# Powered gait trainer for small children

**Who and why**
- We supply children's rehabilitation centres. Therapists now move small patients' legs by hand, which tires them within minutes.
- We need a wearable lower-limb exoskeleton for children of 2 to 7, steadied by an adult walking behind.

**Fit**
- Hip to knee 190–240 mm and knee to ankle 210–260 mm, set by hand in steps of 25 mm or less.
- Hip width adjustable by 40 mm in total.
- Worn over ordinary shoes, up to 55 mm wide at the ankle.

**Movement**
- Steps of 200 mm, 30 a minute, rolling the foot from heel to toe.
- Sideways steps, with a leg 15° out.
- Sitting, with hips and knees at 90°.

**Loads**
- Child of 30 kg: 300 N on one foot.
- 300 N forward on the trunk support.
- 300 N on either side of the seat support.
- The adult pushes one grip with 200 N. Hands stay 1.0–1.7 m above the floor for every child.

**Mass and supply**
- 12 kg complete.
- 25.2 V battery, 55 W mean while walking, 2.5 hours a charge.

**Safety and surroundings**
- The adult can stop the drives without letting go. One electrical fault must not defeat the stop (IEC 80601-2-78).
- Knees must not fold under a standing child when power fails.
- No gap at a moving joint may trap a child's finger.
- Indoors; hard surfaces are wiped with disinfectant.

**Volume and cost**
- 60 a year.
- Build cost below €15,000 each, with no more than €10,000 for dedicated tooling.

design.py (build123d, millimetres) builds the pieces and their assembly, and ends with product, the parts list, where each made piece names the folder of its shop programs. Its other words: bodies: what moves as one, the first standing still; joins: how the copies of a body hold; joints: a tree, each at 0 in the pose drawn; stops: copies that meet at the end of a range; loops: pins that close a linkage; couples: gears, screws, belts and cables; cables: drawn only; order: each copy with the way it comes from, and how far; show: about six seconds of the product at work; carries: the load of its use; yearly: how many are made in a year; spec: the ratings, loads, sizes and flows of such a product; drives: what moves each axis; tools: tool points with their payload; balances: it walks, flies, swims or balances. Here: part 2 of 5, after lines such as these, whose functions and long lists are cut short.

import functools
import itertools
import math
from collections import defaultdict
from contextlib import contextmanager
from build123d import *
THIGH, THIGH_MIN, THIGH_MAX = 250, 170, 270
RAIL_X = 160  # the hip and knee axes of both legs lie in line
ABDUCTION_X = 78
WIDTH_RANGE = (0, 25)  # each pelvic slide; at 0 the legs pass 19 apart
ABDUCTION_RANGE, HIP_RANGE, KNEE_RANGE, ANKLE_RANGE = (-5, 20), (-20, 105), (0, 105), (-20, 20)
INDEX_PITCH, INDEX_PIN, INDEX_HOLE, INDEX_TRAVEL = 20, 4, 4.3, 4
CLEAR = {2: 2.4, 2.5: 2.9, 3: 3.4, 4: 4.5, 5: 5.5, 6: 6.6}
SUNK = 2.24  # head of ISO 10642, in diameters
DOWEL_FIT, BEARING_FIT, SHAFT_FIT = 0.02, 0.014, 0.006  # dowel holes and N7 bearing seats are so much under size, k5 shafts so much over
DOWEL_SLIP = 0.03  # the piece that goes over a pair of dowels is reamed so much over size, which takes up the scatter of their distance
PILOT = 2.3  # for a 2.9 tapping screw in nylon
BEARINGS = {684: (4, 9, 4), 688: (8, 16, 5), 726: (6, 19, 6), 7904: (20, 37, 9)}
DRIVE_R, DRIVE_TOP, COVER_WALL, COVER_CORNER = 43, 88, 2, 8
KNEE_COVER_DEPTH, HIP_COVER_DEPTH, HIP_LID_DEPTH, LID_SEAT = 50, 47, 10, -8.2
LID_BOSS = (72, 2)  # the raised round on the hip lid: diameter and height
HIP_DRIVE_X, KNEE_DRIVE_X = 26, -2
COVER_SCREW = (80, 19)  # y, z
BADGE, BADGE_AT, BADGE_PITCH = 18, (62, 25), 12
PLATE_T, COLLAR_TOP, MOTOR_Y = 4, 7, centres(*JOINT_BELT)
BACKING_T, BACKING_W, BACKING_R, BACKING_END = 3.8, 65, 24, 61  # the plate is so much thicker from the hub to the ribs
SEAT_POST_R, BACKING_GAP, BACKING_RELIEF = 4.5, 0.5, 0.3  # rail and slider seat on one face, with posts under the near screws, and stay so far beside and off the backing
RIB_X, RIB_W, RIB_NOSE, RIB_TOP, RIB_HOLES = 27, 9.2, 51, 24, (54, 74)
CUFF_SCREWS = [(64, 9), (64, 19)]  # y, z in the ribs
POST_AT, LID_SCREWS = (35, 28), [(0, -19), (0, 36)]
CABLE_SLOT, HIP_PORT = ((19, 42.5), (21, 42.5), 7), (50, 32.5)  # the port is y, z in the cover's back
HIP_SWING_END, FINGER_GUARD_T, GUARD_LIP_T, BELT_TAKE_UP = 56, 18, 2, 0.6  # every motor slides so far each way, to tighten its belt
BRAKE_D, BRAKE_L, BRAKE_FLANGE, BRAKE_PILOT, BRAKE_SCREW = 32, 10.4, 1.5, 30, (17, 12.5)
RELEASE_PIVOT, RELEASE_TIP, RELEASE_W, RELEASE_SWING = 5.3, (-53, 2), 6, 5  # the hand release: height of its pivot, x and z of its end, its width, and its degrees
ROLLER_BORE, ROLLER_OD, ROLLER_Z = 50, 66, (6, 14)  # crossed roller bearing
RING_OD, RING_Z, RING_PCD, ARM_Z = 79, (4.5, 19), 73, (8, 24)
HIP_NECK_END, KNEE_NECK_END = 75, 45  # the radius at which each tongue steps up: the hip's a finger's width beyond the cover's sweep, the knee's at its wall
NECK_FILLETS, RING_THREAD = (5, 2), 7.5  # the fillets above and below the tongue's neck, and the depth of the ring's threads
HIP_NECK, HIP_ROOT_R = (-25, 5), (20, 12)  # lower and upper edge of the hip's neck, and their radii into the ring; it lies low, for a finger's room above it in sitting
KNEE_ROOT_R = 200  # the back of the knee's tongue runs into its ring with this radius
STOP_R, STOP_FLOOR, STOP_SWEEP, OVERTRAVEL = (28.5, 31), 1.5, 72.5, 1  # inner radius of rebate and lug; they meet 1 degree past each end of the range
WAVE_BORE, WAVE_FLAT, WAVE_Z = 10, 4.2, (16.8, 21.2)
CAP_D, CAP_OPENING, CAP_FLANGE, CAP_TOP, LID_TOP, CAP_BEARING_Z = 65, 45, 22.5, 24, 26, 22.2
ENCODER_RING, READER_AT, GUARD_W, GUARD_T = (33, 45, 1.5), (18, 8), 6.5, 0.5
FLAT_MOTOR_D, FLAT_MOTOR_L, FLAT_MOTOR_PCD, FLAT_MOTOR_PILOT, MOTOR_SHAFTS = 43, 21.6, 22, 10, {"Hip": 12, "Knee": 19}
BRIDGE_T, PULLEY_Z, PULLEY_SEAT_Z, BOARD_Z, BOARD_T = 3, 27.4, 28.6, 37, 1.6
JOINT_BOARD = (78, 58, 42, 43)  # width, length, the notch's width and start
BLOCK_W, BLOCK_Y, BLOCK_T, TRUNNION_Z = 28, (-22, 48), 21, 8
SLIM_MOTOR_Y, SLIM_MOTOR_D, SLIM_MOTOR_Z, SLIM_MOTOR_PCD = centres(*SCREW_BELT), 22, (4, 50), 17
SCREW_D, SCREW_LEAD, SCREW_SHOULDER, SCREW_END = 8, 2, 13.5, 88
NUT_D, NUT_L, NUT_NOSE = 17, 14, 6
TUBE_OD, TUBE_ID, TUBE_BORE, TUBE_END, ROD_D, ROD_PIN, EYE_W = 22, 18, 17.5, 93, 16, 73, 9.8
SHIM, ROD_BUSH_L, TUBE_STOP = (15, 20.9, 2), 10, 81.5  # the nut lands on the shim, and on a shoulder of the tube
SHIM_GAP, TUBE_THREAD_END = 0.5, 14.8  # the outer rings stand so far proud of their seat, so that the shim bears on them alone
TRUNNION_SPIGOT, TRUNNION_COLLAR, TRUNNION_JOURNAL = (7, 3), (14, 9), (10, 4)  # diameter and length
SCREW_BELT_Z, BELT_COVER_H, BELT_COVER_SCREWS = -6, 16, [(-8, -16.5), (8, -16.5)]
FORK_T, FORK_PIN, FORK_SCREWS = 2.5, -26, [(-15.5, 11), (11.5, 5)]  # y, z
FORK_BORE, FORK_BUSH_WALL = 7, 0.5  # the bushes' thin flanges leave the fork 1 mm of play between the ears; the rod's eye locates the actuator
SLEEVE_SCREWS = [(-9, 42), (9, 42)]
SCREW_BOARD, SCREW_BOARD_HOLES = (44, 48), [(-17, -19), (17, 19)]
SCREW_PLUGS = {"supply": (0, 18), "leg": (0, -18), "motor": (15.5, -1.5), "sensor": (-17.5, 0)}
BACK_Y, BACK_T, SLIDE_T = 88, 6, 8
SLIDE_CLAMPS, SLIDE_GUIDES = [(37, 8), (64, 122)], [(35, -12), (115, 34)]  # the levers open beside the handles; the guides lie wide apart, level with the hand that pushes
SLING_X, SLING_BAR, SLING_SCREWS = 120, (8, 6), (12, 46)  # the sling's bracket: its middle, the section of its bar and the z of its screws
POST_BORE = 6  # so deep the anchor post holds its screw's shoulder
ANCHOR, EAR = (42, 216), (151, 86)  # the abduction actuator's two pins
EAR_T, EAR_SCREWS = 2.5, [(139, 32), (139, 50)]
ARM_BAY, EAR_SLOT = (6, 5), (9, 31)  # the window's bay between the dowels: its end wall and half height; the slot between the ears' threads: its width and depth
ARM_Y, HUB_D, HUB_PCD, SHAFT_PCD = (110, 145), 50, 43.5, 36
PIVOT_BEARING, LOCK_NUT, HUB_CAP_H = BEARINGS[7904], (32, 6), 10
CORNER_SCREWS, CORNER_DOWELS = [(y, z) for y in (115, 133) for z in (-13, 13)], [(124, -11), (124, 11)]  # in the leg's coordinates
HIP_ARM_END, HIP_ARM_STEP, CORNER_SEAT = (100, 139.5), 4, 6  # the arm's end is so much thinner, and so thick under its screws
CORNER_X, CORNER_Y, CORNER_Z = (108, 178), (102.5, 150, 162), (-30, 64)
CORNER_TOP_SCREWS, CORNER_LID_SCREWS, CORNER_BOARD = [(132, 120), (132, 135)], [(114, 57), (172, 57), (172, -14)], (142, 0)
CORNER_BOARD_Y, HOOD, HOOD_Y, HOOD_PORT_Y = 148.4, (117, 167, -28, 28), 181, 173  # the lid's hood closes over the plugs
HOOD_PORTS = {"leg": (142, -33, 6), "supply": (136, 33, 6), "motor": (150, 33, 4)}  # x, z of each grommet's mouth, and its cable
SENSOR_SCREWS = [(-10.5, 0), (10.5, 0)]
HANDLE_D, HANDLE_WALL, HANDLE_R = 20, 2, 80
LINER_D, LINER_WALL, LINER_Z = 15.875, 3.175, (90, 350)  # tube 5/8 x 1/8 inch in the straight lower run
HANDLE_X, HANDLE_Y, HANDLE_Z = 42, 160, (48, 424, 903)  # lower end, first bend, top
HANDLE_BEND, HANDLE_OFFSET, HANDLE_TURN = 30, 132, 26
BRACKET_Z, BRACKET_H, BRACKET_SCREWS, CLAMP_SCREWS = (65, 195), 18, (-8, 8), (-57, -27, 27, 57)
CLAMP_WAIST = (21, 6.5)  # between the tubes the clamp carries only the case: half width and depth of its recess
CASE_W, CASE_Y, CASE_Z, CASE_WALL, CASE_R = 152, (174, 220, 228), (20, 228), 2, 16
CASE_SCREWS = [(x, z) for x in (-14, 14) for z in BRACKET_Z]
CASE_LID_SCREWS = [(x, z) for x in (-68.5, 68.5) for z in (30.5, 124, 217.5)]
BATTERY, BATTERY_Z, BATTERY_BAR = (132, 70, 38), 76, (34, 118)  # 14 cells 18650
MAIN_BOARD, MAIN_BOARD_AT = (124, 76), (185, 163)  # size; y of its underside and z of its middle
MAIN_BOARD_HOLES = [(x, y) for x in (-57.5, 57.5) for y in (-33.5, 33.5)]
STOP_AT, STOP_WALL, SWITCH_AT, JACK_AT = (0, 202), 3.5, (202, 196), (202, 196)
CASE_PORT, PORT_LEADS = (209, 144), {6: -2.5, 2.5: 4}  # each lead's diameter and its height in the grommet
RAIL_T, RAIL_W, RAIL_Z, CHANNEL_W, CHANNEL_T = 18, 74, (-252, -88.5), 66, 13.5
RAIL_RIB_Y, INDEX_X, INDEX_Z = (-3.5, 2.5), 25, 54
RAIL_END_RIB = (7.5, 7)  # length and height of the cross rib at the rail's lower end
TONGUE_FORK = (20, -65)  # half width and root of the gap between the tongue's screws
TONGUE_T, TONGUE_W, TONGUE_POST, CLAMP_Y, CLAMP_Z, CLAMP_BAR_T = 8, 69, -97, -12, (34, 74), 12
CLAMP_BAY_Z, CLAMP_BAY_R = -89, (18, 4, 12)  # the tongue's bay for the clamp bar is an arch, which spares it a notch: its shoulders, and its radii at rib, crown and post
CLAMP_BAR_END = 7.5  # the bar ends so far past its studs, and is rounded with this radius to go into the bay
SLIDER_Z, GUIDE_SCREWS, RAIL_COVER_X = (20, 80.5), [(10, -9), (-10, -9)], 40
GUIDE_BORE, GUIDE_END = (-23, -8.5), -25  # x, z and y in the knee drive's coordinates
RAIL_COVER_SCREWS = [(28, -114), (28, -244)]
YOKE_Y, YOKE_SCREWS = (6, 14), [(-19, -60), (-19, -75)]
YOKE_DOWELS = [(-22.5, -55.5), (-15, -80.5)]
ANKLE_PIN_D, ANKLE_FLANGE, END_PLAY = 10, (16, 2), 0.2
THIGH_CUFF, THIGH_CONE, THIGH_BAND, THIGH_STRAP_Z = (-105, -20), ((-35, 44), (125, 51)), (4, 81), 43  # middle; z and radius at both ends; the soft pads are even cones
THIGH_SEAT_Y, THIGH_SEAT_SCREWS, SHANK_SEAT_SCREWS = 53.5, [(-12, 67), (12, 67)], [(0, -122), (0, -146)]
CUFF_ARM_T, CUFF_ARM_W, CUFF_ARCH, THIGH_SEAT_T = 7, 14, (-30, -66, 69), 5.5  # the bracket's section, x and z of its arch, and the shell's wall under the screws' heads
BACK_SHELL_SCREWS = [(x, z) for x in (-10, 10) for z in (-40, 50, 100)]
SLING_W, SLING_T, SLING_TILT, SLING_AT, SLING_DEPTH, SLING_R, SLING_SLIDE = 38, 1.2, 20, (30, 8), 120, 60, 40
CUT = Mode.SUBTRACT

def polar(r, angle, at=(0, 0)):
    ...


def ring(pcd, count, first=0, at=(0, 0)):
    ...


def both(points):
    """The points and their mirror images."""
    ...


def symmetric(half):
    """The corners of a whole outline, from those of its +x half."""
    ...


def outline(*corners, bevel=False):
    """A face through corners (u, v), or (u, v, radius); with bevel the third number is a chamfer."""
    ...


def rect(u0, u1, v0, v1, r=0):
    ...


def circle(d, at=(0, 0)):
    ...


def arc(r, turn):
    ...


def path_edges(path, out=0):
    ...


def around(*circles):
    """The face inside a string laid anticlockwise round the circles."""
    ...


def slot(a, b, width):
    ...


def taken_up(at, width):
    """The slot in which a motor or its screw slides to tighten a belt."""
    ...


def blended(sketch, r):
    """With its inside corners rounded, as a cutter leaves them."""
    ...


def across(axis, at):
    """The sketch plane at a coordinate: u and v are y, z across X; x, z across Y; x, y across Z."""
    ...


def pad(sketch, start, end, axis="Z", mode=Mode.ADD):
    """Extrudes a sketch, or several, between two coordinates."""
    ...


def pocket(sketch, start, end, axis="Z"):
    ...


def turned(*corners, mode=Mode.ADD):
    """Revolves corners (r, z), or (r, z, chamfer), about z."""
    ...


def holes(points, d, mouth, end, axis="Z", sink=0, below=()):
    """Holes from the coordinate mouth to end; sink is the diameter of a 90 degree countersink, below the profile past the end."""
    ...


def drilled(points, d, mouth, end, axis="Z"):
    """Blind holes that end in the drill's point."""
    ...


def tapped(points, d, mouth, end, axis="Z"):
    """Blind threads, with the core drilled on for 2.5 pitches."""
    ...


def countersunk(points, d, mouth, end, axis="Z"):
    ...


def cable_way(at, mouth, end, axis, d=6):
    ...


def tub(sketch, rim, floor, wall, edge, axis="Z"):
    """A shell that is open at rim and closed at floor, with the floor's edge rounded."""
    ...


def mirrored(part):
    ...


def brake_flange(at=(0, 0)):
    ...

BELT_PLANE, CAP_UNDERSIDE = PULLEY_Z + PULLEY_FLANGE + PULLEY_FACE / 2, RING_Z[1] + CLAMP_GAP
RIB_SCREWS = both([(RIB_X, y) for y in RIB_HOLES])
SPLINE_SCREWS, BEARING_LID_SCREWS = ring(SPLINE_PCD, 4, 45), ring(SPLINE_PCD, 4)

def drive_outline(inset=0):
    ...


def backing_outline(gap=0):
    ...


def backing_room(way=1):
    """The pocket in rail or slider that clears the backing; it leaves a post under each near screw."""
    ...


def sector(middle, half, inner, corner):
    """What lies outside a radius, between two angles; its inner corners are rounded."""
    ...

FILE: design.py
def make_bearing_lid():
    """Carries the input bearing and the encoder's ring, and lifts out with shaft and wave generator."""
    spigot, seat, lip, pilot = CAP_OPENING / 2 - 0.01, (BEARINGS[688][1] - BEARING_FIT) / 2, CAP_BEARING_Z + BEARINGS[688][2], ENCODER_RING[0] / 2 - 0.03
    with BuildPart() as lid:
        turned((seat, CAP_BEARING_Z, 0.3), (spigot, CAP_BEARING_Z, 0.3), (spigot, CAP_TOP), (CAP_D / 2, CAP_TOP), (CAP_D / 2, LID_TOP, 0.4), (pilot, LID_TOP), (pilot, LID_TOP + 1, 0.3),
               (10, LID_TOP + 1), (10, lip + 0.8, 0.3), (6.5, lip + 0.8), (6.5, lip), (seat, lip))
        countersunk(BEARING_LID_SCREWS, 3, LID_TOP, CAP_TOP)
    return lid.part


def make_input_shaft():
    """Its pilot slides into the small bearing, so that the fitter feels the wave generator go home."""
    top, hub, pilot, seat = BELT_PLANE + 3.3, WAVE_BORE / 2 - 0.02, BEARINGS[684][0] / 2 - 0.005, (BEARINGS[688][0] + SHAFT_FIT) / 2
    with BuildPart() as shaft:
        turned((0, PLATE_T + 0.4), (pilot, PLATE_T + 0.4, 0.3), (pilot, PLATE_T + 4.2), (2.75, PLATE_T + 4.2), (2.75, WAVE_Z[0] - 1), (6, WAVE_Z[0] - 1), (6, WAVE_Z[0]),
               (hub, WAVE_Z[0]), (hub, CAP_BEARING_Z, 0.3), (seat, CAP_BEARING_Z), (seat, PULLEY_SEAT_Z, 0.3), (2.98, PULLEY_SEAT_Z), (2.98, top, 0.3), (0, top))
        pocket(rect(-6, 6, WAVE_FLAT - 0.02, 7), WAVE_Z[0], CAP_BEARING_Z)
        pocket(rect(-6, 6, 2.48, 7), PULLEY_SEAT_Z, top)
    return shaft.part


GUARD_R = (RING_OD + GUARD_T) / 2 + 0.02
GUARD_PATH = (polar(GUARD_R, -89.5), 0.5, [arc(GUARD_R, 179.5), arc(GUARD_R, 179.5)])


def make_guard_band():
    """Keeps fingers from the gear cap's screws where they pass the cover's slot."""
    return make_strap(GUARD_PATH, GUARD_W, GUARD_T)


SLOT_LINER_R, SLOT_LINER_RUN, SLOT_LINER_W = (CABLE_SLOT[2] - GUARD_T) / 2 - 0.02, CABLE_SLOT[1][0] - CABLE_SLOT[0][0], BACKING_T + PLATE_T
SLOT_LINER_HALF = [(SLOT_LINER_RUN / 2 - 0.1, 0), arc(SLOT_LINER_R, 90), arc(SLOT_LINER_R, 90)]
SLOT_LINER_PATH = ((0.1, -SLOT_LINER_R), 0, [*SLOT_LINER_HALF, (SLOT_LINER_RUN, 0), *SLOT_LINER_HALF[::-1]])


def make_slot_liner():
    """Keeps the cables from chafing in the drive plate."""
    return make_strap(SLOT_LINER_PATH, SLOT_LINER_W, GUARD_T)


def output_ring(plan, neck_end, limits, facing):
    """What hip and knee arm share: the ring with its bearing seat and stop lug, and a tongue that steps up round the gear cap."""
    low, high = limits
    pad(blended(plan, 4) - circle(RING_OD), RING_Z[0], ARM_Z[1])
    above = outline((0, RING_Z[1]), (neck_end, RING_Z[1], NECK_FILLETS[0]), (neck_end, ARM_Z[1] + 1), (0, ARM_Z[1] + 1))
    below = outline((RING_OD / 2, 0), (RING_OD / 2, ARM_Z[0], NECK_FILLETS[1]), (200, ARM_Z[0]), (200, 0))
    for relief in (above, below):  # the neck between them carries the stance leg at every step
        revolve(Plane.XZ * relief, Axis.Z, mode=CUT)
    pad(circle(RING_OD), *RING_Z)
    pad(sector(facing + (low + high) / 2, STOP_SWEEP - OVERTRAVEL - (high - low) / 2, STOP_R[1], 1) & circle(RING_OD), STOP_FLOOR + 0.3, RING_Z[0])
    holes([(0, 0)], ROLLER_OD, RING_Z[1], ROLLER_Z[0], sink=ROLLER_OD + 2.6)  # the chamfer is the O-ring's seat
    holes([(0, 0)], ROLLER_OD - 6, ROLLER_Z[0], RING_Z[0])
    tapped(ring(RING_PCD, 6), 3, RING_Z[1], RING_Z[1] - RING_THREAD)


@functools.cache
def make_left_hip_arm():
    """y points back, to the abduction arm."""
    with BuildPart() as arm:
        (step, end), (lower, upper) = HIP_ARM_END, HIP_NECK
        plan = (outline((upper, 20), (upper, step - 35, 20), *symmetric([(20, step - 6, 20), (20, end, 5)]), (lower, step - 35, 20), (lower, 20)) + circle(RING_OD)).face()
        for edge, r in zip(HIP_NECK, HIP_ROOT_R):
            plan = plan.fillet_2d(r, plan.vertices().sort_by_distance((edge, RING_OD / 2))[:1])
        output_ring(plan, HIP_NECK_END, HIP_RANGE, 0)
        pocket(rect(-21, 21, step, end), ARM_Z[0], ARM_Z[0] + HIP_ARM_STEP)  # the corner cover passes here
        holes([(z, y) for y, z in CORNER_DOWELS], 6 + DOWEL_SLIP, ARM_Z[1], ARM_Z[0])
        screws = [(z, y) for y, z in CORNER_SCREWS]
        holes(screws, CLEAR[5], ARM_Z[1], ARM_Z[0])
        holes(screws, 9.5, ARM_Z[0] + HIP_ARM_STEP, ARM_Z[1] - CORNER_SEAT)
    return arm.part


def make_right_hip_arm():
    return mirrored(make_left_hip_arm())


@functools.cache
def make_left_knee_arm():
    """x points forward; the yoke lies on the tongue's front."""
    front, back = -YOKE_Y[1], -YOKE_Y[1] - 12
    with BuildPart() as arm:
        plan = (outline((back, -20), (back, -84, 3), (front, -84, 1), (front, -49, 4), (3, -38), (3, -20)) + circle(RING_OD)).face()
        output_ring(plan.fillet_2d(KNEE_ROOT_R, plan.vertices().sort_by_distance((back, -20))[:1]), KNEE_NECK_END, KNEE_RANGE, -90)
        holes([(z, KNEE_DRIVE_X - x) for x, z in YOKE_SCREWS], 5, front, -RING_OD / 2, "X")
        holes([(z, KNEE_DRIVE_X - x) for x, z in YOKE_DOWELS], 3 - DOWEL_FIT, front, -RING_OD / 2, "X")
    return arm.part


def make_right_knee_arm():
    return mirrored(make_left_knee_arm())


def bridge_plate(top):
    pad(rect(-RIB_X - 4.5, RIB_X + 4.5, RIB_HOLES[0] - 5, top, 4), 0, BRIDGE_T)
    holes([(0, MOTOR_Y)], FLAT_MOTOR_PILOT, BRIDGE_T, 0)
    countersunk(ring(FLAT_MOTOR_PCD, 3, 90, (0, MOTOR_Y)), 3, BRIDGE_T, 0)
    pocket([taken_up(at, CLEAR[3]) for at in RIB_SCREWS], 0, BRIDGE_T)


def make_motor_bridge():
    with BuildPart() as bridge:
        bridge_plate(RIB_HOLES[1] + 4.5)
    return bridge.part


BRAKE_SCREWS = both([(BRAKE_SCREW[0], MOTOR_Y + BRAKE_SCREW[1])])


def make_brake_bridge():
    """Centres the knee's motor and its brake in one piece, so that they slide together, and takes off the coil's heat."""
    motor, seat = (0, MOTOR_Y), BOARD_Z - RIB_TOP
    with BuildPart() as bridge:
        bridge_plate(MOTOR_Y + BRAKE_D / 2 + 3)
        pad(brake_flange(motor) - circle(BRAKE_PILOT, motor) - rect(-20, 20, 0, MOTOR_Y - 10.5), BRIDGE_T, seat)  # open toward the gear, for the belt
        pocket([circle(9, at) for at in ring(FLAT_MOTOR_PCD, 3, 90, motor)], BRIDGE_T, seat)  # room for countersink and driver
        tapped(BRAKE_SCREWS, 3, seat, seat - 6)
    return bridge.part


JOINT_BOARD_HOLES = both([(RIB_X, RIB_HOLES[0]), POST_AT])


def joint_board_outline():
    wide, long, notch, start = JOINT_BOARD
    return outline(*symmetric([(wide / 2, 0, 3), (wide / 2, start + 2, 2), (wide / 2 - 5, start + 7, 2), (wide / 2 - 5, long, 3), (notch / 2, long, 3), (notch / 2, start, 3)]))


def make_joint_board():
    with BuildPart() as board:
        pad(joint_board_outline(), 0, BOARD_T)
        holes(JOINT_BOARD_HOLES, 3.2, BOARD_T, 0)
    return board.part


def finger_guard_outline(inner_start, outer_start):
    inner, edge, end, nose = 26, DRIVE_R - COVER_WALL - 0.5, RIB_HOLES[0] - 0.5, RIB_NOSE - 5
    return outline((inner, inner_start, 1), (edge, outer_start, 1), (edge, end, 1), (RIB_X + 6, end, 1), (RIB_X + 4, nose, 3), (inner, nose, 1))


def make_finger_guard():
    """Soft; it fills the corner behind the arm, where a finger could be caught or reach the motor."""
    with BuildPart() as guard:
        pad(finger_guard_outline(39.5, 42.5), 0, FINGER_GUARD_T)
    return guard.part


def make_guard_lip():
    """Lies on the finger guard and shuts the way to the belt; the arm passes under it."""
    with BuildPart() as lip:
        pad(finger_guard_outline(22, 22) - circle(RING_OD + 4), 0, GUARD_LIP_T)
    return lip.part


def cover_screw_bosses():
    for side in (1, -1):
        pad(circle(7, COVER_SCREW), side * (RIB_X + RIB_W / 2 + 0.1), side * (DRIVE_R - 1), "X")
    holes([COVER_SCREW], CLEAR[3], DRIVE_R, -DRIVE_R, "X")


BADGE_SCREWS = [(BADGE_AT[0] + u * BADGE_PITCH / 2, BADGE_AT[1] + v * BADGE_PITCH / 2) for u in (1, -1) for v in (1, -1)]


@functools.cache
def make_left_knee_cover():
    with BuildPart() as cover:
        tub(drive_outline(), 0, KNEE_COVER_DEPTH, COVER_WALL, 5)
        pad(rect(*[at + way * BADGE / 2 for at in BADGE_AT for way in (-1, 1)], 3), DRIVE_R - 6, DRIVE_R - 1, "X")
        cover_screw_bosses()
        pocket(rect(-50, 4, -50, 39.5), 0, ARM_Z[1] + 0.6)  # for the knee arm's swing, with a finger's room behind it
        pocket(rect(-50, -30, 30, 74.5), 0, RIB_TOP + 2)  # for the cuff bracket
        step = outline((-50, -50), (-12, -50), (-12, 20), (-20, 53, 4), (-50, 53))  # the ankle bar's tip passes here at the short shanks
        pad(Face(step.outer_wire().offset_2d(COVER_WALL)) & drive_outline(COVER_WALL - 0.5), KNEE_COVER_DEPTH - COVER_WALL - 1.5, KNEE_COVER_DEPTH - COVER_WALL + 0.3)
        pocket(step, KNEE_COVER_DEPTH - 1.5, KNEE_COVER_DEPTH)
        half = RELEASE_W / 2 + BELT_TAKE_UP + 0.5
        pocket(rect(MOTOR_Y - half, MOTOR_Y + half, 0, BOARD_Z + RELEASE_PIVOT + 0.5, 1), -DRIVE_R, COVER_WALL - DRIVE_R, "X")  # the brake's release stands out at the back
        holes(BADGE_SCREWS, 1.7, DRIVE_R, DRIVE_R - 6, "X")
        seam = rect(-50, 50, -1, 60) - outline((-DRIVE_R + 0.6, -2), (DRIVE_R - 0.6, -2), (DRIVE_R - 0.6, KNEE_COVER_DEPTH - 0.6, 4.4), (-DRIVE_R + 0.6, KNEE_COVER_DEPTH - 0.6, 4.4))
        pocket(seam, DRIVE_TOP - 4.6, DRIVE_TOP - 3.8, "Y")
    return cover.part


def make_right_knee_cover():
    return mirrored(make_left_knee_cover())


@functools.cache
def make_left_hip_cover():
    """Its lower end slopes away and is stepped, so that the knee comes up beside it at the shortest thigh."""
    step, ledge = THIGH_MIN - DRIVE_TOP - 0.5, HIP_DRIVE_X - KNEE_DRIVE_X - 1
    with BuildPart() as cover:
        for inset, mode in ((0, Mode.ADD), (COVER_WALL, CUT)):
            side = outline((-50, 0), (100, 0), (100, ledge - inset), (step - inset, ledge - inset), (step - inset, 31 - 0.4 * inset),
                           (62 - 0.36 * inset, HIP_COVER_DEPTH - inset), (-50, HIP_COVER_DEPTH - inset))
            body = Solid.extrude(drive_outline(inset), (0, 0, HIP_COVER_DEPTH - inset))
            body = body.fillet(5 - inset, body.edges().group_by(Axis.Z)[-1])
            add(body & Solid.extrude(across("X", -50) * side, (100, 0, 0)), mode=mode)
        cover_screw_bosses()
        pocket(outline((50, HIP_SWING_END), (50, -50), (-30, -50), (-24, -25), (0, HIP_SWING_END)), 0, ARM_Z[1] + 0.6)  # the hip arm swings here, and stops a finger's width short of the wall
        pad(circle(13, HIP_PORT), DRIVE_R - 1, DRIVE_R + 5, "X")
        cable_way(HIP_PORT, DRIVE_R + 5, DRIVE_R - COVER_WALL, "X")
        pocket([circle(66) - circle(62), circle(40) - circle(38)], HIP_COVER_DEPTH - 0.6, HIP_COVER_DEPTH)
    return cover.part


def make_right_hip_cover():
    return mirrored(make_left_hip_cover())


def make_hip_lid():
    with BuildPart() as lid:
        (boss_d, boss_h), wall = LID_BOSS, 1.6
        crown = -HIP_LID_DEPTH - boss_h
        tub(drive_outline(), 0, -HIP_LID_DEPTH, wall, 4)
        pad(circle(boss_d, LID_SCREWS[1]), -HIP_LID_DEPTH, crown)
        fillet(lid.faces().sort_by(Axis.Z)[0].edges(), 1.5)
        pocket(circle(boss_d - 2 * wall - 1, LID_SCREWS[1]), crown + wall, 0)
        for at, level in zip(LID_SCREWS, (-HIP_LID_DEPTH, crown)):
            pad(circle(9, at), level + 1, -BACKING_T)
        holes(LID_SCREWS, SUNK * 3 + 0.1, crown, LID_SEAT)
        countersunk(LID_SCREWS, 3, LID_SEAT, -BACKING_T)
        pocket(rect(-TONGUE_W / 2 - 0.5, TONGUE_W / 2 + 0.5, 80, 90), -TONGUE_T - 0.4, 0)
    return lid.part


def make_badge():
    with BuildPart() as badge:
        pad(rect(-BADGE / 2, BADGE / 2, -BADGE / 2, BADGE / 2, 4), 0, 1)
        holes([(y - BADGE_AT[0], z - BADGE_AT[1]) for y, z in BADGE_SCREWS], 2.4, 1, 0)
    return badge.part


# ---------------------------------------------------------------- thigh
RAIL_MARKS = [INDEX_Z - size for size in range(THIGH_MIN, THIGH_MAX + 1, INDEX_PITCH)]
TONGUE_SCREWS = [(x, -y) for x, y in RIB_SCREWS]


@functools.cache
def make_left_thigh_rail():
    (low, top), half, tongue_top = RAIL_Z, RAIL_W / 2, HIP_DRIVE_X + TONGUE_T
    with BuildPart() as rail:
        pad(rect(-half, half, low, top), 0, RAIL_T, "X")
        edge, post = TONGUE_W / 2, CLAMP_Y - 8.5
        pad(outline((RAIL_RIB_Y[0], low), (RAIL_RIB_Y[1], low), (RAIL_RIB_Y[1], -104, 6), (edge, -104, 3), (edge, top), (RAIL_RIB_Y[0], top)), RAIL_T, tongue_top, "X")
        pad(outline((-edge, top), (-edge, TONGUE_POST, 3), (RAIL_RIB_Y[0], TONGUE_POST), (RAIL_RIB_Y[0], top)), RAIL_T, tongue_top, "X")
        sill, sill_h = low + RAIL_END_RIB[0], RAIL_END_RIB[1]
        pad(outline((-edge, low), (RAIL_RIB_Y[1], low), (RAIL_RIB_Y[1], sill + 10), (RAIL_RIB_Y[0], sill + 10), (RAIL_RIB_Y[0], sill, CLAMP_BAR_END + 0.5), (-edge, sill, 3)),
            RAIL_T, RAIL_T + sill_h, "X")  # it carries the lower stud's pull round the slot's end
        pad(outline((-edge, top), (edge, top), (edge, -47, 5), (-edge, -47, 5)), HIP_DRIVE_X, tongue_top, "X")  # the tongue carries the stance leg's bending
        at_rib, at_crown, at_post = CLAMP_BAY_R
        bay = outline((RAIL_RIB_Y[0], -104), (RAIL_RIB_Y[0], CLAMP_BAY_Z, at_rib), (CLAMP_Y, CLAMP_BAY_Z + CLAMP_Y - post, at_crown), (post, CLAMP_BAY_Z, at_post),
                      (post, TONGUE_POST, 3), (-edge, TONGUE_POST))
        pocket(bay, RAIL_T, tongue_top, "X")  # the clamp bar comes up between post and rib
        pocket(backing_room(-1), HIP_DRIVE_X, HIP_DRIVE_X + BACKING_T + BACKING_RELIEF, "X")
        pocket(rect(-CHANNEL_W / 2, CHANNEL_W / 2, low, top), 0, CHANNEL_T, "X")
        pocket(slot((CLAMP_Y, CLAMP_Z[1] - THIGH_MIN - 0.1), (CLAMP_Y, CLAMP_Z[0] - THIGH_MAX + 0.1), 5.2), 0, RAIL_T, "X")  # its ends stop the slider
        pocket(slot((17, -122), (17, -232), 11), 0, RAIL_T, "X")
        fork, root = TONGUE_FORK
        pocket(rect(-fork, fork, root, -40, 6.5), HIP_DRIVE_X, tongue_top, "X")  # the cable from the hip comes out here
        pocket(rect(13, fork, -110, -40, 3.2), tongue_top - 3, tongue_top, "X")
        countersunk(TONGUE_SCREWS, 5, tongue_top, HIP_DRIVE_X, "X")
        holes(RAIL_COVER_SCREWS, 3, RAIL_T, CHANNEL_T, "X")
        holes([(INDEX_X, z) for z in RAIL_MARKS], INDEX_HOLE, *RAIL_RIB_Y, "Y")
        pocket([rect(0, RAIL_T, z - 0.6, z + 0.6) for z in RAIL_MARKS], -half, 0.25 - half, "Y")  # ticks as wide as the smallest cutter
    return rail.part


def make_right_thigh_rail():
    return mirrored(make_left_thigh_rail())


def make_thigh_slider():
    """In the knee drive's coordinates; the same for both legs."""
    half, deep = CHANNEL_W / 2 - 0.05, KNEE_DRIVE_X - CHANNEL_T
    with BuildPart() as slider:
        pad(rect(-half, half, *SLIDER_Z, 2), deep, 0)
        pocket(backing_room(), -BACKING_T - BACKING_RELIEF, 0)
        window = [(19, 27, 3.5), (28.5, 27, 3.5), (28.5, 47, 3.5), (14.5, 47, 3.5), (14.5, 39.5, 3.5), (19, 35, 3)]
        pocket([outline(*[(side * x, y, r) for x, y, r in window]) for side in (1, -1)] + [rect(-17, 17, 51, 67, 5), rect(-6, 6, 30, 45, 4)], deep, 0)
        pocket([rect(x - 4, x + 4, SLIDER_Z[0], 34) for x in (GUIDE_BORE[0], -GUIDE_BORE[0])], GUIDE_BORE[1] - 3, 0)
        holes(RIB_SCREWS, CLEAR[5], 0, deep)
        holes(RIB_SCREWS, 9.5, deep, -8)
        holes(both([(CLAMP_Y, z) for z in CLAMP_Z]), 5, deep, 0)
        tapped(GUIDE_SCREWS, 3, SLIDER_Z[0], SLIDER_Z[0] + 7, "Y")
    return slider.part

def make_clamp_bar():
    """Its origin lies on the rail, level with the plunger."""
    half = (CLAMP_Z[1] - CLAMP_Z[0]) / 2
    end = half + CLAMP_BAR_END
    with BuildPart() as bar:
        side = [(0, end), (CLAMP_BAR_T, end, 1), (CLAMP_BAR_T, 10, 3), (15, 5, 3)]
        pad(outline(*side, *[(p[0], -p[1], *p[2:]) for p in reversed(side)]), -8, 8, "Y")
        pad(rect(-8, 8, -end, end, CLAMP_BAR_END), 0, 15, "X", Mode.INTERSECT)
        holes([(0, half), (0, -half)], 5.2, CLAMP_BAR_T, 0, "X")
        holes([(INDEX_X - RAIL_T, 0)], 8, -8, 8, "Y")
    return bar.part


@functools.cache
def make_left_rail_cover():
    (low, top), back, rib = RAIL_Z, RAIL_W / 2, HIP_DRIVE_X + TONGUE_T
    with BuildPart() as cover:
        tub(rect(RAIL_RIB_Y[0], back, low - 2, top - 0.5, 5), RAIL_T, RAIL_COVER_X, 1.8, 4, "X")
        pad([circle(9, at) for at in RAIL_COVER_SCREWS], RAIL_T, RAIL_COVER_X - 1, "X")
        pocket([rect(-10, RAIL_RIB_Y[1] + 0.3, low - 0.3, top), rect(-10, back - 2.2, -104.5, top)], RAIL_T, rib + 0.3, "X")
        holes(RAIL_COVER_SCREWS, CLEAR[3], RAIL_COVER_X, RAIL_T, "X")
        holes(RAIL_COVER_SCREWS, 6.2, RAIL_COVER_X, RAIL_T + 3.8, "X")
    return cover.part


def make_right_rail_cover():
    return mirrored(make_left_rail_cover())


@functools.cache
def make_left_cable_guide():
    """Leads the ankle cable down the rail's channel; in the knee drive's coordinates."""
    top = SLIDER_Z[0]
    with BuildPart() as guide:
        pad(outline((-30, top), (-30, GUIDE_END, 3), (-14, GUIDE_END, 3), (-14, top - 4), (14, top - 4), (14, top)), -14.8, -0.2)
        pocket(backing_outline(0.4), -BACKING_T - BACKING_RELIEF, 0)
        cable_way(GUIDE_BORE, GUIDE_END, top, "Y")
        holes(GUIDE_SCREWS, CLEAR[3], top, top - 4, "Y")
    return guide.part


def make_right_cable_guide():
    return mirrored(make_left_cable_guide())


CUFF_FOOT_SCREWS, CUFF_FOOT_Y = [(KNEE_DRIVE_X - z, y) for y, z in CUFF_SCREWS], RIB_X + RIB_W / 2 + 12


@functools.cache
def make_left_cuff_bracket():
    """From the knee drive's rib round the back of the thigh. At the short shanks the bent knee brings the ankle bar up under its arch, and the ankle's actuator behind its end."""
    rib, seat, (near, far) = RIB_X + RIB_W / 2, THIGH_CUFF[1] + THIGH_SEAT_Y, (KNEE_DRIVE_X - PLATE_T - 0.3, KNEE_DRIVE_X - RIB_TOP)
    (low, high), (start, end, arch), behind, corner = (CUFF_SCREWS[0][0] + way * 10 for way in (-1, 1)), CUFF_ARCH, DRIVE_R + 1, KNEE_DRIVE_X - KNEE_COVER_DEPTH
    back, tip = behind + CUFF_ARM_T, THIGH_CUFF[0] - 19
    with BuildPart() as bracket:
        pad(outline((near, rib), (near, back, 3), (corner - 3, back, 14), (corner - 17, seat + CUFF_ARM_T, 12), (tip, seat + CUFF_ARM_T, 2), (tip, seat, 1),
                    (corner - 13, seat, 14), (corner - 1, behind, 6.5), (far, behind, 3.2), (far, rib)), low, arch + CUFF_ARM_W)
        pocket([rect(far, 0, 0, back), rect(tip, end - 8, 0, back), rect(start, 0, 0, behind)], high, arch + CUFF_ARM_W)
        pocket(rect(tip, start, 0, back), low, high - CUFF_ARM_W)
        pocket(rect(end, start, 0, back), low, arch)
        holes(CUFF_FOOT_SCREWS, CLEAR[4], back, rib, "Y")
        holes(CUFF_FOOT_SCREWS, 7.5, back, CUFF_FOOT_Y, "Y")
        holes([(THIGH_CUFF[0] + x, z) for x, z in THIGH_SEAT_SCREWS], 4, seat + CUFF_ARM_T, seat, "Y")
    return bracket.part


def make_right_cuff_bracket():
    return mirrored(make_left_cuff_bracket())


# ---------------------------------------------------------------- screw actuator, for abduction and ankle
def block_outline(inset=0):
    return rect(inset - BLOCK_W / 2, BLOCK_W / 2 - inset, BLOCK_Y[0] + inset, BLOCK_Y[1] - inset, 6 - inset)


def make_actuator_block():
    motor = (0, SLIM_MOTOR_Y)
    with BuildPart() as block:
        pad(block_outline(), 0, BLOCK_T)
        holes([(0, 0)], TUBE_OD, BLOCK_T, TUBE_THREAD_END)  # M22 x 1
        holes([(0, 0)], TUBE_OD - 1, BLOCK_T, SCREW_SHOULDER - SHIM_GAP)
        holes([(0, 0)], 19, BLOCK_T, 1.5)
        holes([(0, 0)], 15.5, BLOCK_T, 0)
        pocket(taken_up(motor, SLIM_MOTOR_D + 0.4), SLIM_MOTOR_Z[0], BLOCK_T)
        holes([motor], 6, SLIM_MOTOR_Z[0], 0)
        pocket([taken_up(at, CLEAR[3]) for at in ring(SLIM_MOTOR_PCD, 2, 0, motor)], 0, SLIM_MOTOR_Z[0])
        tapped(BELT_COVER_SCREWS, 3, 0, 6)
        tapped(SLEEVE_SCREWS, 3, BLOCK_T, BLOCK_T - 7)
        for end, inside in zip(BLOCK_Y, (0, SLIM_MOTOR_Y)):
            holes([(0, TRUNNION_Z)], 4, end, inside, "Y")
            holes([(0, TRUNNION_Z)], TRUNNION_SPIGOT[0], end, end - math.copysign(TRUNNION_SPIGOT[1] + 0.3, end), "Y")
        for side in (1, -1):
            tapped(FORK_SCREWS, 4, side * BLOCK_W / 2, side * (BLOCK_W / 2 - 6.6), "X")
    return block.part


def make_guide_tube():
    """Screws into the block and clamps the outer rings through a shim; its shoulder stops the nut."""
    low, seat, neck = SCREW_SHOULDER + SHIM[2], TUBE_END - ROD_BUSH_L, ROD_D / 2 + 0.15
    with BuildPart() as tube:
        turned((TUBE_BORE / 2, low), (TUBE_OD / 2, low, 0.75), (TUBE_OD / 2, TUBE_END, 0.5), (TUBE_ID / 2, TUBE_END, 0.4),
               (TUBE_ID / 2, seat), (neck, seat), (neck, TUBE_STOP), (TUBE_BORE / 2, TUBE_STOP))
    return tube.part


def make_trunnion_pin():
    """z points outward from the block; the spigot and the collar take the bending, the screw only holds it on."""
    (spigot, deep), (collar, wide), (journal, long) = TRUNNION_SPIGOT, TRUNNION_COLLAR, TRUNNION_JOURNAL
    with BuildPart() as pin:
        turned((0, -deep), (spigot / 2 - 0.01, -deep, 0.3), (spigot / 2 - 0.01, 0), (collar / 2, 0, 0.3), (collar / 2, wide, 0.3),
               (journal / 2 - 0.015, wide), (journal / 2 - 0.015, wide + long + END_PLAY, 0.4), (0, wide + long + END_PLAY))
        holes([(0, 0)], CLEAR[4], wide + long + END_PLAY, -deep)
    return pin.part


def make_push_rod():
    r = ROD_D / 2 - 0.02
    with BuildPart() as rod:
        turned((0, 0), (r, 0, 0.4), (r, ROD_PIN + 7, 2), (0, ROD_PIN + 7))
        holes([(0, 0)], 12, 0, NUT_NOSE + 2, below=[(5.5, 0), (5.5, 2), (0, 2 + 3.3)])  # M12 x 1
        drilled([(0, 0)], 9, 0, 59)
        pocket([rect(x, x + 5, ROD_PIN - 9, ROD_PIN + 8) for x in (EYE_W / 2, -EYE_W / 2 - 5)], -9, 9, "Y")
        holes([(0, ROD_PIN)], 8, 8, -8, "X")
    return rod.part


def make_belt_cover():
    with BuildPart() as cover:
        for inset, mode in ((0, Mode.ADD), (1.4, CUT)):
            side = outline((BLOCK_Y[0], 0), (BLOCK_Y[1] - 1.3 * inset, 0), (32 - 0.4 * inset, inset - BELT_COVER_H, 3), (-12 + 0.4 * inset, inset - BELT_COVER_H, 3), (BLOCK_Y[0] + inset, -5))
            end = outline(*symmetric([(BLOCK_W / 2, 0), (BLOCK_W / 2, 1.4 * inset - 10), (BLOCK_W / 2 - 10 - 1.4 * inset, -20)]))  # the long edges are bevelled
            add(Solid.extrude(block_outline(inset), (0, 0, -BELT_COVER_H)) & Solid.extrude(across("X", -20) * side, (40, 0, 0)) & Solid.extrude(across("Y", -30) * end, (0, 80, 0)), mode=mode)
        pad([circle(9.6, at) for at in BELT_COVER_SCREWS], -5, 0)
        holes(BELT_COVER_SCREWS, CLEAR[3], 0, -5)
        holes(BELT_COVER_SCREWS, 6.2, -5, -BELT_COVER_H)
    return cover.part


def make_actuator_sleeve():
    """Covers tube and motor of the abduction actuator."""
    with BuildPart() as sleeve:
        for inset, mode in ((0, Mode.ADD), (1.5, CUT)):
            side = outline((inset - 17, BLOCK_T), (BLOCK_Y[1] - inset, BLOCK_T), (BLOCK_Y[1] - inset, 56 - inset, 4 - inset), (17 - inset, 56 - inset), (17 - inset, TUBE_END - inset, 4 - inset), (inset - 17, TUBE_END - inset, 4 - inset))
            body = Solid.extrude(across("X", inset - BLOCK_W / 2) * side, (BLOCK_W - 2 * inset, 0, 0))
            add(body.fillet(2.5 - inset, [e for e in body.faces().filter_by(Axis.X).edges() if e.center().Z > BLOCK_T + 1]), mode=mode)
        pad([circle(7, at) for at in SLEEVE_SCREWS], BLOCK_T, 55)
        holes([(0, 0)], TUBE_OD + 0.5, TUBE_END, TUBE_END - 2)
        holes(SLEEVE_SCREWS, CLEAR[3], BLOCK_T, 56)
        holes([(0, SLIM_MOTOR_Y)], 6, 56, 53)
    return sleeve.part


def make_fork_plate():
    """x, y here are the actuator's y, z."""
    with BuildPart() as plate:
        pad(around((0, FORK_PIN, 7.5), (15, -16, 4), (15, 10, 5), (-15.5, 11, 5), (-15.5, -16, 4)), 0, FORK_T)
        pocket(outline((-14, -15, 2), (13.5, -15, 2), (13.5, 0, 2), (4, 0, 2), (4, 7, 2), (-10, 7, 2), (-14, 3, 2)), 0, FORK_T)
        holes([(0, FORK_PIN)], FORK_BORE, FORK_T, 0)
        holes(FORK_SCREWS, CLEAR[4], FORK_T, 0)
    return plate.part


def board_outline(size):
    return rect(-size[0] / 2, size[0] / 2, -size[1] / 2, size[1] / 2, 2)


def make_screw_board():
    with BuildPart() as board:
        pad(board_outline(SCREW_BOARD), 0, BOARD_T)
        holes(SCREW_BOARD_HOLES, 3.2, BOARD_T, 0)
    return board.part


# ---------------------------------------------------------------- pelvis
SLIDE_BACK = BACK_Y + BACK_T + SLIDE_T
ACTUATOR_Y = sum(ARM_Y) / 2
LEG_ROOT = Pos(RAIL_X, 0, 0)
CORNER_FACE = HIP_DRIVE_X - ARM_Z[1]  # where the hip arm bears, in the leg's x


def make_back_plate():
    """x, y here are the pelvis's x, z."""
    with BuildPart() as plate:
        pad(outline(*symmetric([(20, -48, 6), (28, -24, 8), (100, -24, 12), (127, 4, 8), (127, 56, 8), (92, 76, 20), (58, 206, 12)])), 0, BACK_T)
        windows = [[(50, -8, 5), (94, -8, 5), (102, 8, 5), (102, 40, 5), (22, 40, 5), (22, 22, 5), (50, 22, 5)],
                   [(22, 56, 6), (82, 56, 6), (71, 108, 6), (22, 108, 6)], [(22, 136, 6), (64, 136, 6), (50, 196, 6), (22, 196, 6)]]
        pocket([outline(*[(side * x, y, r) for x, y, r in w]) for w in windows for side in (1, -1)], 0, BACK_T)
        pocket([slot((0, a), (0, b), 18) for a, b in ((-14, 28), (122, 174))], 0, BACK_T)
        holes(both(SLIDE_CLAMPS), 5, BACK_T, 0)
        holes(both(SLIDE_GUIDES), 6 - DOWEL_FIT, BACK_T, 0)
        holes([(x, z) for x in BRACKET_SCREWS for z in BRACKET_Z], CLEAR[6], BACK_T, 0)
        holes(BACK_SHELL_SCREWS, CLEAR[4], BACK_T, 0)
        countersunk(both([(SLING_X, z) for z in SLING_SCREWS]), 4, 0, BACK_T)
    return plate.part


def on_sling_bar(u, v):
    """y, z of a point so far back along the sling's bar, and so far above it."""
    return polar(v, SLING_TILT + 90, polar(u, SLING_TILT, SLING_AT))


def make_sling_bracket():
    """x, y here are the pelvis's y, z."""
    half, bar, (low, top) = SLING_W / 2 + 1, SLING_BAR[1] / 2, SLING_SCREWS
    with BuildPart() as bracket:
        pad(outline((*on_sling_bar(-half - 6, -bar), 4), (*on_sling_bar(half + 3, -bar), 4), (BACK_Y - 14, low - 6, 6), (BACK_Y, low - 6), (BACK_Y, top + 6),
                    (BACK_Y - 14, top + 6, 10), (*on_sling_bar(-half - 6, bar + 12), 6)), 0, SLING_BAR[0])
        pocket(outline(*[(*on_sling_bar(u, v), 0.8) for u, v in ((-half, bar), (half, bar), (half, bar + 6), (-half, bar + 6))]), 0, SLING_BAR[0])
        pocket(outline((BACK_Y - 34, 23, 4), (BACK_Y - 14, low + 4, 3), (BACK_Y - 7, low + 7, 3), (BACK_Y - 7, top - 7, 3), (BACK_Y - 16, top - 2, 3), (BACK_Y - 34, 33, 4)), 0, SLING_BAR[0])
        tapped([(z, SLING_BAR[0] / 2) for z in SLING_SCREWS], 4, BACK_Y, BACK_Y - 8, "X")
    return bracket.part


def make_pelvic_slide():
    pivot, (inward, outward) = (ABDUCTION_X, 0), WIDTH_RANGE
    with BuildPart() as slide:
        pad(around((9, -12, 7.5), (*pivot, 26), (*SLIDE_GUIDES[1], 9), (*ANCHOR, 12), (35, 122, 9), (14, 32, -12), (9.5, 10, 8)), 0, SLIDE_T)
        pocket([slot((x - outward, z), (x - inward, z), 5.5) for x, z in SLIDE_CLAMPS], 0, SLIDE_T)
        pocket([slot((x - outward + 0.1, z), (x - inward - 0.1, z), 6.2) for x, z in SLIDE_GUIDES], 0, SLIDE_T)  # their ends are the stops
        windows = [[(37, 26), (52, 26), (66, 42), (58, 110), (37, 110)], [(78, 46), (107, 46), (84, 110), (70, 110)], [(35, 134), (76, 134), (51, 199), (38, 199)]]
        pocket([outline(*[(*corner, 5) for corner in window]) for window in windows], 0, SLIDE_T)
        holes([pivot], 20, SLIDE_T, 0)
        holes(ring(SHAFT_PCD, 4, 45, pivot), 5, SLIDE_T, 0)
        holes([ANCHOR], CLEAR[5], SLIDE_T, 0)
        for side in (0, SLIDE_T):  # a seat on each face, so that it serves left and right
            holes([ANCHOR], 10, side, side + math.copysign(2, 1 - side))
    return slide.part


def make_abduction_shaft():
    """z points back from the slide."""
    seat, shoulder, nut = PIVOT_BEARING[0] / 2, ARM_Y[0] + 2 - SLIDE_BACK, ARM_Y[1] - 1 - SLIDE_BACK
    neck, tip = nut + LOCK_NUT[1] + 0.5, nut + HUB_CAP_H + 4
    with BuildPart() as shaft:
        turned((0, -5), (9.98, -5, 0.5), (9.98, 0), (23.5, 0, 0.3), (23.5, 4, 0.3), (12, 4), (12, shoulder), (seat, shoulder), (seat, neck, 0.7), (5.5, neck), (5.5, tip, 0.4), (0, tip))
        drilled([(0, 0)], 14, -5, nut - 2)
        holes([(0, 0)], 6.1, tip, tip - 2.5)
        holes(ring(SHAFT_PCD, 4, 45), CLEAR[5], 4, 0)
    return shaft.part


def make_bearing_spacer():
    with BuildPart() as spacer:
        high = ARM_Y[1] - ARM_Y[0] - 3 - 2 * PIVOT_BEARING[2]
        turned((16.5, 0), (PIVOT_BEARING[1] / 2 - 0.05, 0, 0.4), (PIVOT_BEARING[1] / 2 - 0.05, high, 0.4), (16.5, high))
    return spacer.part


def make_hub_cap():
    with BuildPart() as cap:
        r, room, roof = PIVOT_BEARING[1] / 2 - 0.02, LOCK_NUT[0] / 2 + 0.5, HUB_CAP_H - 4
        turned((room, -1), (r, -1, 0.3), (r, 0), (HUB_D / 2, 0), (HUB_D / 2, 2.5, 0.4), (18.5, 2.5), (18.5, HUB_CAP_H, 0.6), (6.5, HUB_CAP_H), (6.5, roof), (room, roof))
        holes(ring(HUB_PCD, 3, 90), CLEAR[3], 2.5, 0)
        holes(SENSOR_SCREWS, 2.5, HUB_CAP_H, roof)
    return cap.part


def make_anchor_post():
    high = ACTUATOR_Y - 5 - SLIDE_BACK
    with BuildPart() as post:
        turned((2.5, -1.8), (4.98, -1.8, 0.4), (4.98, 0), (8, 0, 0.3), (8, high - 8), (5.5, high - 3), (5.5, high, 0.3), (3, high, 0.2), (3, high - POST_BORE), (2.5, high - POST_BORE))
    return post.part


@functools.cache
def make_left_abduction_arm():
    pivot, (front, back), top, seat = (ABDUCTION_X, 0), ARM_Y, CORNER_Z[1] - 6, RAIL_X + CORNER_FACE
    with BuildPart() as arm:
        pad(around((*pivot, HUB_D / 2), (seat - 2, -19, 2), (seat - 2, 19, 2), (157, 31, -10), (142, top - 5, 5), (131, top - 5, 5), (112, 37, -12)), front, back, "Y")
        (wall, bay), (wide, deep), end = ARM_BAY, EAR_SLOT, seat - 18
        pocket(outline((106, -17, 5), (end, -15, 5), (end, -bay, 2), (seat - wall, -bay, 4.5), (seat - wall, bay, 4.5), (end, bay, 2), (end, 19, 5), (106, 19, 5)), front, back, "Y")
        pocket(rect(ABDUCTION_X, seat, ACTUATOR_Y - wide / 2, ACTUATOR_Y + wide / 2), top - deep, top)
        holes([pivot], PIVOT_BEARING[1], back, front + 2, "Y", sink=PIVOT_BEARING[1] + 1)
        holes([pivot], 32, back, front, "Y")
        tapped(ring(HUB_PCD, 3, 90, pivot), 3, back, back - 7, "Y")
        for side, way in ((front, 1), (back, -1)):
            tapped(EAR_SCREWS, 4, side, side + way * 9, "Y")
        tapped(CORNER_TOP_SCREWS, 3, top, top - 6)
        tapped(CORNER_SCREWS, 5, seat, seat - 11.5, "X")
        holes(CORNER_DOWELS, 6 - DOWEL_FIT, seat, seat - 24, "X")
    return arm.part


def make_right_abduction_arm():
    return mirrored(make_left_abduction_arm())


def make_ear_plate():
    with BuildPart() as plate:
        pad(around((*EAR_SCREWS[0], 7), (157, 60, 5), (*EAR, 6.5), (134.5, 70, -6), (*EAR_SCREWS[1], 7)), 0, EAR_T)
        holes(EAR_SCREWS, CLEAR[4], EAR_T, 0)
        holes([EAR], 6, EAR_T, 0)
    return plate.part


def corner_port(name):
    return CORNER_BOARD[0] + SCREW_PLUGS[name][0], CORNER_BOARD[1] - SCREW_PLUGS[name][1]


def corner_outline():
    return outline((CORNER_X[0], CORNER_Z[0], 3), (CORNER_X[1], CORNER_Z[0], 9), (CORNER_X[1], CORNER_Z[1], 9), (CORNER_X[0], CORNER_Z[1], 7))


@functools.cache
def make_left_corner_cover():
    (inner, outer), (front, seam, _), (low, top) = CORNER_X, CORNER_Y, CORNER_Z
    with BuildPart() as cover:
        tub(corner_outline(), seam, front, 1.8, 2.6, "Y")
        pad([circle(8.6, at) for at in CORNER_LID_SCREWS], seam - 10, seam, "Y")
        pad([circle(8, at) for at in CORNER_TOP_SCREWS], top - 6, top - 1)
        pocket([rect(inner - 1, outer + 1, low - 1, low + 9)], front + 2.6, seam, "Y")  # the lid brings the floor
        pocket(rect(inner - 1, inner + 3, low, 32), front + 2.6, seam, "Y")
        pocket(rect(RAIL_X + CORNER_FACE - 1, RAIL_X + HIP_DRIVE_X - ARM_Z[0] - HIP_ARM_STEP + 1, low - 1, 21), front, front + 3, "Y")  # for the hip arm
        pocket([rect(134, 163, y - 1.7, y + 1.7) for y in (ARM_Y[0] - EAR_T / 2, ARM_Y[1] + EAR_T / 2)], top - 3, top)
        holes(CORNER_TOP_SCREWS, CLEAR[3], top, top - 6)
        holes(CORNER_LID_SCREWS, PILOT, seam, seam - 10, "Y")
    return cover.part


def make_right_corner_cover():
    return mirrored(make_left_corner_cover())


def corner_board_screws(hand):
    """On the right the board is turned by half a turn, so that its plugs lie as the mirror image of the left's."""
    return [(CORNER_BOARD[0] + x, CORNER_BOARD[1] - hand * y) for x, y in SCREW_BOARD_HOLES]


def corner_lid(hand):
    (inner, outer), (front, seam, back), (low, _) = CORNER_X, CORNER_Y, CORNER_Z
    board, hood = corner_board_screws(hand), rect(*HOOD, 5)
    with BuildPart() as lid:
        tub(corner_outline(), seam, back, 1.8, 2.9, "Y")
        tub(hood, back - 1.8, HOOD_Y, 1.8, 2.9, "Y")
        pad((corner_outline() - Face(corner_outline().outer_wire().offset_2d(-1.8))) & rect(inner + 3, outer + 1, low - 1, low + 8.7), front + 3.3, seam, "Y")
        pad([circle(8.6, at) for at in CORNER_LID_SCREWS], seam, back - 1, "Y")
        pad([circle(6.5, at) for at in board], CORNER_BOARD_Y + BOARD_T + 0.05, HOOD_Y - 1, "Y")
        holes(board, PILOT, CORNER_BOARD_Y + BOARD_T, back - 3, "Y")
        holes(CORNER_LID_SCREWS, 3.2, seam, back, "Y")
        holes(CORNER_LID_SCREWS, 6, seam + 3, back, "Y")
        for x, z, d in HOOD_PORTS.values():
            wall = math.copysign(HOOD[3] - 1.8, z)
            pad(circle(d + 7, (x, HOOD_PORT_Y)), wall, z)
            cable_way((x, HOOD_PORT_Y), z, wall, "Z", d)
        holes([(HOOD_PORT_Y, 0)], 3, HOOD[0], HOOD[0] + 1.8, "X")  # for the sensor's lead, which does not move
    return lid.part


def make_left_corner_lid():
    return corner_lid(1)


def make_right_corner_lid():
    return mirrored(corner_lid(-1))


# ---------------------------------------------------------------- handles and back case
HANDLE_SLANT = HANDLE_OFFSET / math.sin(math.radians(HANDLE_BEND))
HANDLE_LEG = HANDLE_R * math.tan(math.radians(HANDLE_BEND / 2))
HANDLE_RUNS = (HANDLE_Z[1] - HANDLE_Z[0] - HANDLE_LEG, HANDLE_SLANT - 2 * HANDLE_LEG,
               HANDLE_Z[2] - HANDLE_Z[1] - HANDLE_SLANT * math.cos(math.radians(HANDLE_BEND)) - HANDLE_LEG)
HANDLE_PATH = ((0, 0), 90, [(HANDLE_RUNS[0], 0), arc(HANDLE_R, -HANDLE_BEND), (HANDLE_RUNS[1], 0), arc(HANDLE_R, HANDLE_BEND), (HANDLE_RUNS[2], 0)])


def make_handle_tube():
    with BuildPart() as tube:
        sweep(circle(HANDLE_D) - circle(HANDLE_D - 2 * HANDLE_WALL), Plane.XZ * Wire(path_edges(HANDLE_PATH)))
    return tube.part


def make_handle_liner():
    """Backs the tube in and above its upper clamp, where it is bent most."""
    with BuildPart() as liner:
        pad(circle(LINER_D) - circle(LINER_D - 2 * LINER_WALL), *LINER_Z)
    return liner.part


def make_tip_cap():
    plug = HANDLE_D / 2 - HANDLE_WALL - 0.15
    with BuildPart() as cap:
        turned((6, -8), (plug, -8, 0.5), (plug, 0), (HANDLE_D / 2, 0), (HANDLE_D / 2, 3), (8, 6), (6, 6))  # M12 x 0.75 for the button
    return cap.part


def make_handle_bracket():
    front, split = BACK_Y + BACK_T, HANDLE_Y - 0.5
    with BuildPart() as bracket:
        pad(outline(*symmetric([(15, front), (15, 146.5, 8), (62, 146.5, 2), (62, split)])), -BRACKET_H / 2, BRACKET_H / 2)
        pocket([rect(-10, 10, front + 18, split - 6, 5), *[circle(HANDLE_D, (x, HANDLE_Y)) for x in (HANDLE_X, -HANDLE_X)]], -BRACKET_H / 2, BRACKET_H / 2)
        tapped([(x, 0) for x in BRACKET_SCREWS], 6, front, front + 12, "Y")
        holes([(x, 0) for x in CLAMP_SCREWS], 5, split, 146.5, "Y")
    return bracket.part


def make_handle_clamp():
    split, back = HANDLE_Y + 0.5, CASE_Y[0]
    with BuildPart() as clamp:
        waist, deep = CLAMP_WAIST
        pad(outline(*symmetric([(waist, split + deep, 6.2), (waist, split), (62, split), (62, back, 2)])), -BRACKET_H / 2, BRACKET_H / 2)
        pocket([circle(HANDLE_D, (x, HANDLE_Y)) for x in (HANDLE_X, -HANDLE_X)], -BRACKET_H / 2, BRACKET_H / 2)
        holes([(x, 0) for x in CLAMP_SCREWS], CLEAR[5], back, split, "Y")
        holes([(x, 0) for x in CLAMP_SCREWS], 9, back, back - 5.5, "Y")
        holes([(x, 0) for x, _ in CASE_SCREWS[::2]], 4, back, split, "Y")
    return clamp.part


def case_outline():
    return rect(-CASE_W / 2, CASE_W / 2, *CASE_Z, CASE_R)


BATTERY_Y = CASE_Y[0] + CASE_WALL + 3.5


def make_back_case():
    (front, seam, _), floor = CASE_Y, CASE_Y[0] + CASE_WALL
    board = [(x, MAIN_BOARD_AT[1] + z) for x, z in MAIN_BOARD_HOLES]
    bar = [(0, z) for z in BATTERY_BAR]
    with BuildPart() as case:
        tub(case_outline(), seam, front, CASE_WALL, 5, "Y")
        pad([slot(*[(side * x, CASE_LID_SCREWS[1][1]) for x in (CASE_LID_SCREWS[-1][0], CASE_W / 2 - 1.2)], 2) for side in (1, -1)], front + 4, seam, "Y")
        pad([circle(9, at) for at in CASE_LID_SCREWS], floor, seam, "Y")
        pad([circle(7, at) for at in board], floor, MAIN_BOARD_AT[0], "Y")
        pad([circle(9, at) for at in bar], floor, BATTERY_Y + BATTERY[2], "Y")
        pad(rect(CASE_R - CASE_W / 2, CASE_W / 2 - CASE_R, CASE_Z[1] - STOP_WALL, CASE_Z[1] - 1), front + 4, seam, "Y")  # takes a palm's blow on the stop button
        low, high = BATTERY_Z - BATTERY[1] / 2 - 0.3, BATTERY_Z + BATTERY[1] / 2 + 0.3
        pad(rect(-BATTERY[0] / 2 - 2.1, BATTERY[0] / 2 + 2.1, low - 1.8, high + 1.8) - rect(-BATTERY[0] / 2 - 0.3, BATTERY[0] / 2 + 0.3, low, high), floor, floor + 18, "Y")  # the battery's tray
        holes(CASE_SCREWS, CLEAR[4], floor, front, "Y")
        holes(CASE_LID_SCREWS, PILOT, seam, seam - 12, "Y")
        holes(bar, PILOT, BATTERY_Y + BATTERY[2], BATTERY_Y + BATTERY[2] - 12, "Y")
        holes(board, PILOT, MAIN_BOARD_AT[0], floor - 0.5, "Y")
        holes([STOP_AT], 16.2, CASE_Z[1], CASE_Z[1] - STOP_WALL)
        pocket(rect(SWITCH_AT[0] - 6.45, SWITCH_AT[0] + 6.45, SWITCH_AT[1] - 9.6, SWITCH_AT[1] + 9.6), CASE_W / 2 - CASE_WALL, CASE_W / 2, "X")
        holes([JACK_AT], 8.2, -CASE_W / 2, CASE_WALL - CASE_W / 2, "X")
        for side in (1, -1):
            holes([CASE_PORT], 16, side * CASE_W / 2, side * (CASE_W / 2 - CASE_WALL), "X")
    return case.part


def make_case_lid():
    _, seam, back = CASE_Y
    with BuildPart() as lid:
        tub(case_outline(), seam, back, CASE_WALL, 5, "Y")
        pad([circle(9, at) for at in CASE_LID_SCREWS], seam, back - CASE_WALL, "Y")
        ribs = [rect(x - 1, x + 1, CASE_Z[0] + 1.2, CASE_Z[1] - 1.2) for x in (-40, 40)] + [rect(1.2 - CASE_W / 2, CASE_W / 2 - 1.2, z - 1, z + 1) for z in (60, 100, 190)]
        for rib in ribs:
            pad(rib, seam + 0.5, back - CASE_WALL, "Y")
        holes(CASE_LID_SCREWS, 3.2, seam, back, "Y")
        holes(CASE_LID_SCREWS, 6, seam + 3, back, "Y")
        pocket([slot((-30, z), (30, z), 2.5) for z in range(140, 181, 8)], back - CASE_WALL, back, "Y")  # vents over the board
    return lid.part


def make_battery_pad():
    with BuildPart() as foam:
        pad(rect(-56, 56, -30, 30, 4), 0, 5)
        holes([(x, BRACKET_Z[0] - BATTERY_Z) for x, _ in CASE_SCREWS[::2]], 10, 5, 0)
    return foam.part


def make_battery_bar():
    with BuildPart() as bar:
        pad(slot(*[(0, z) for z in BATTERY_BAR], 14), 0, 2)
        holes([(0, z) for z in BATTERY_BAR], 3.2, 2, 0)
    return bar.part


def make_main_board():
    with BuildPart() as board:
        pad(board_outline(MAIN_BOARD), 0, BOARD_T)
        holes(MAIN_BOARD_HOLES, 3.2, BOARD_T, 0)
    return board.part
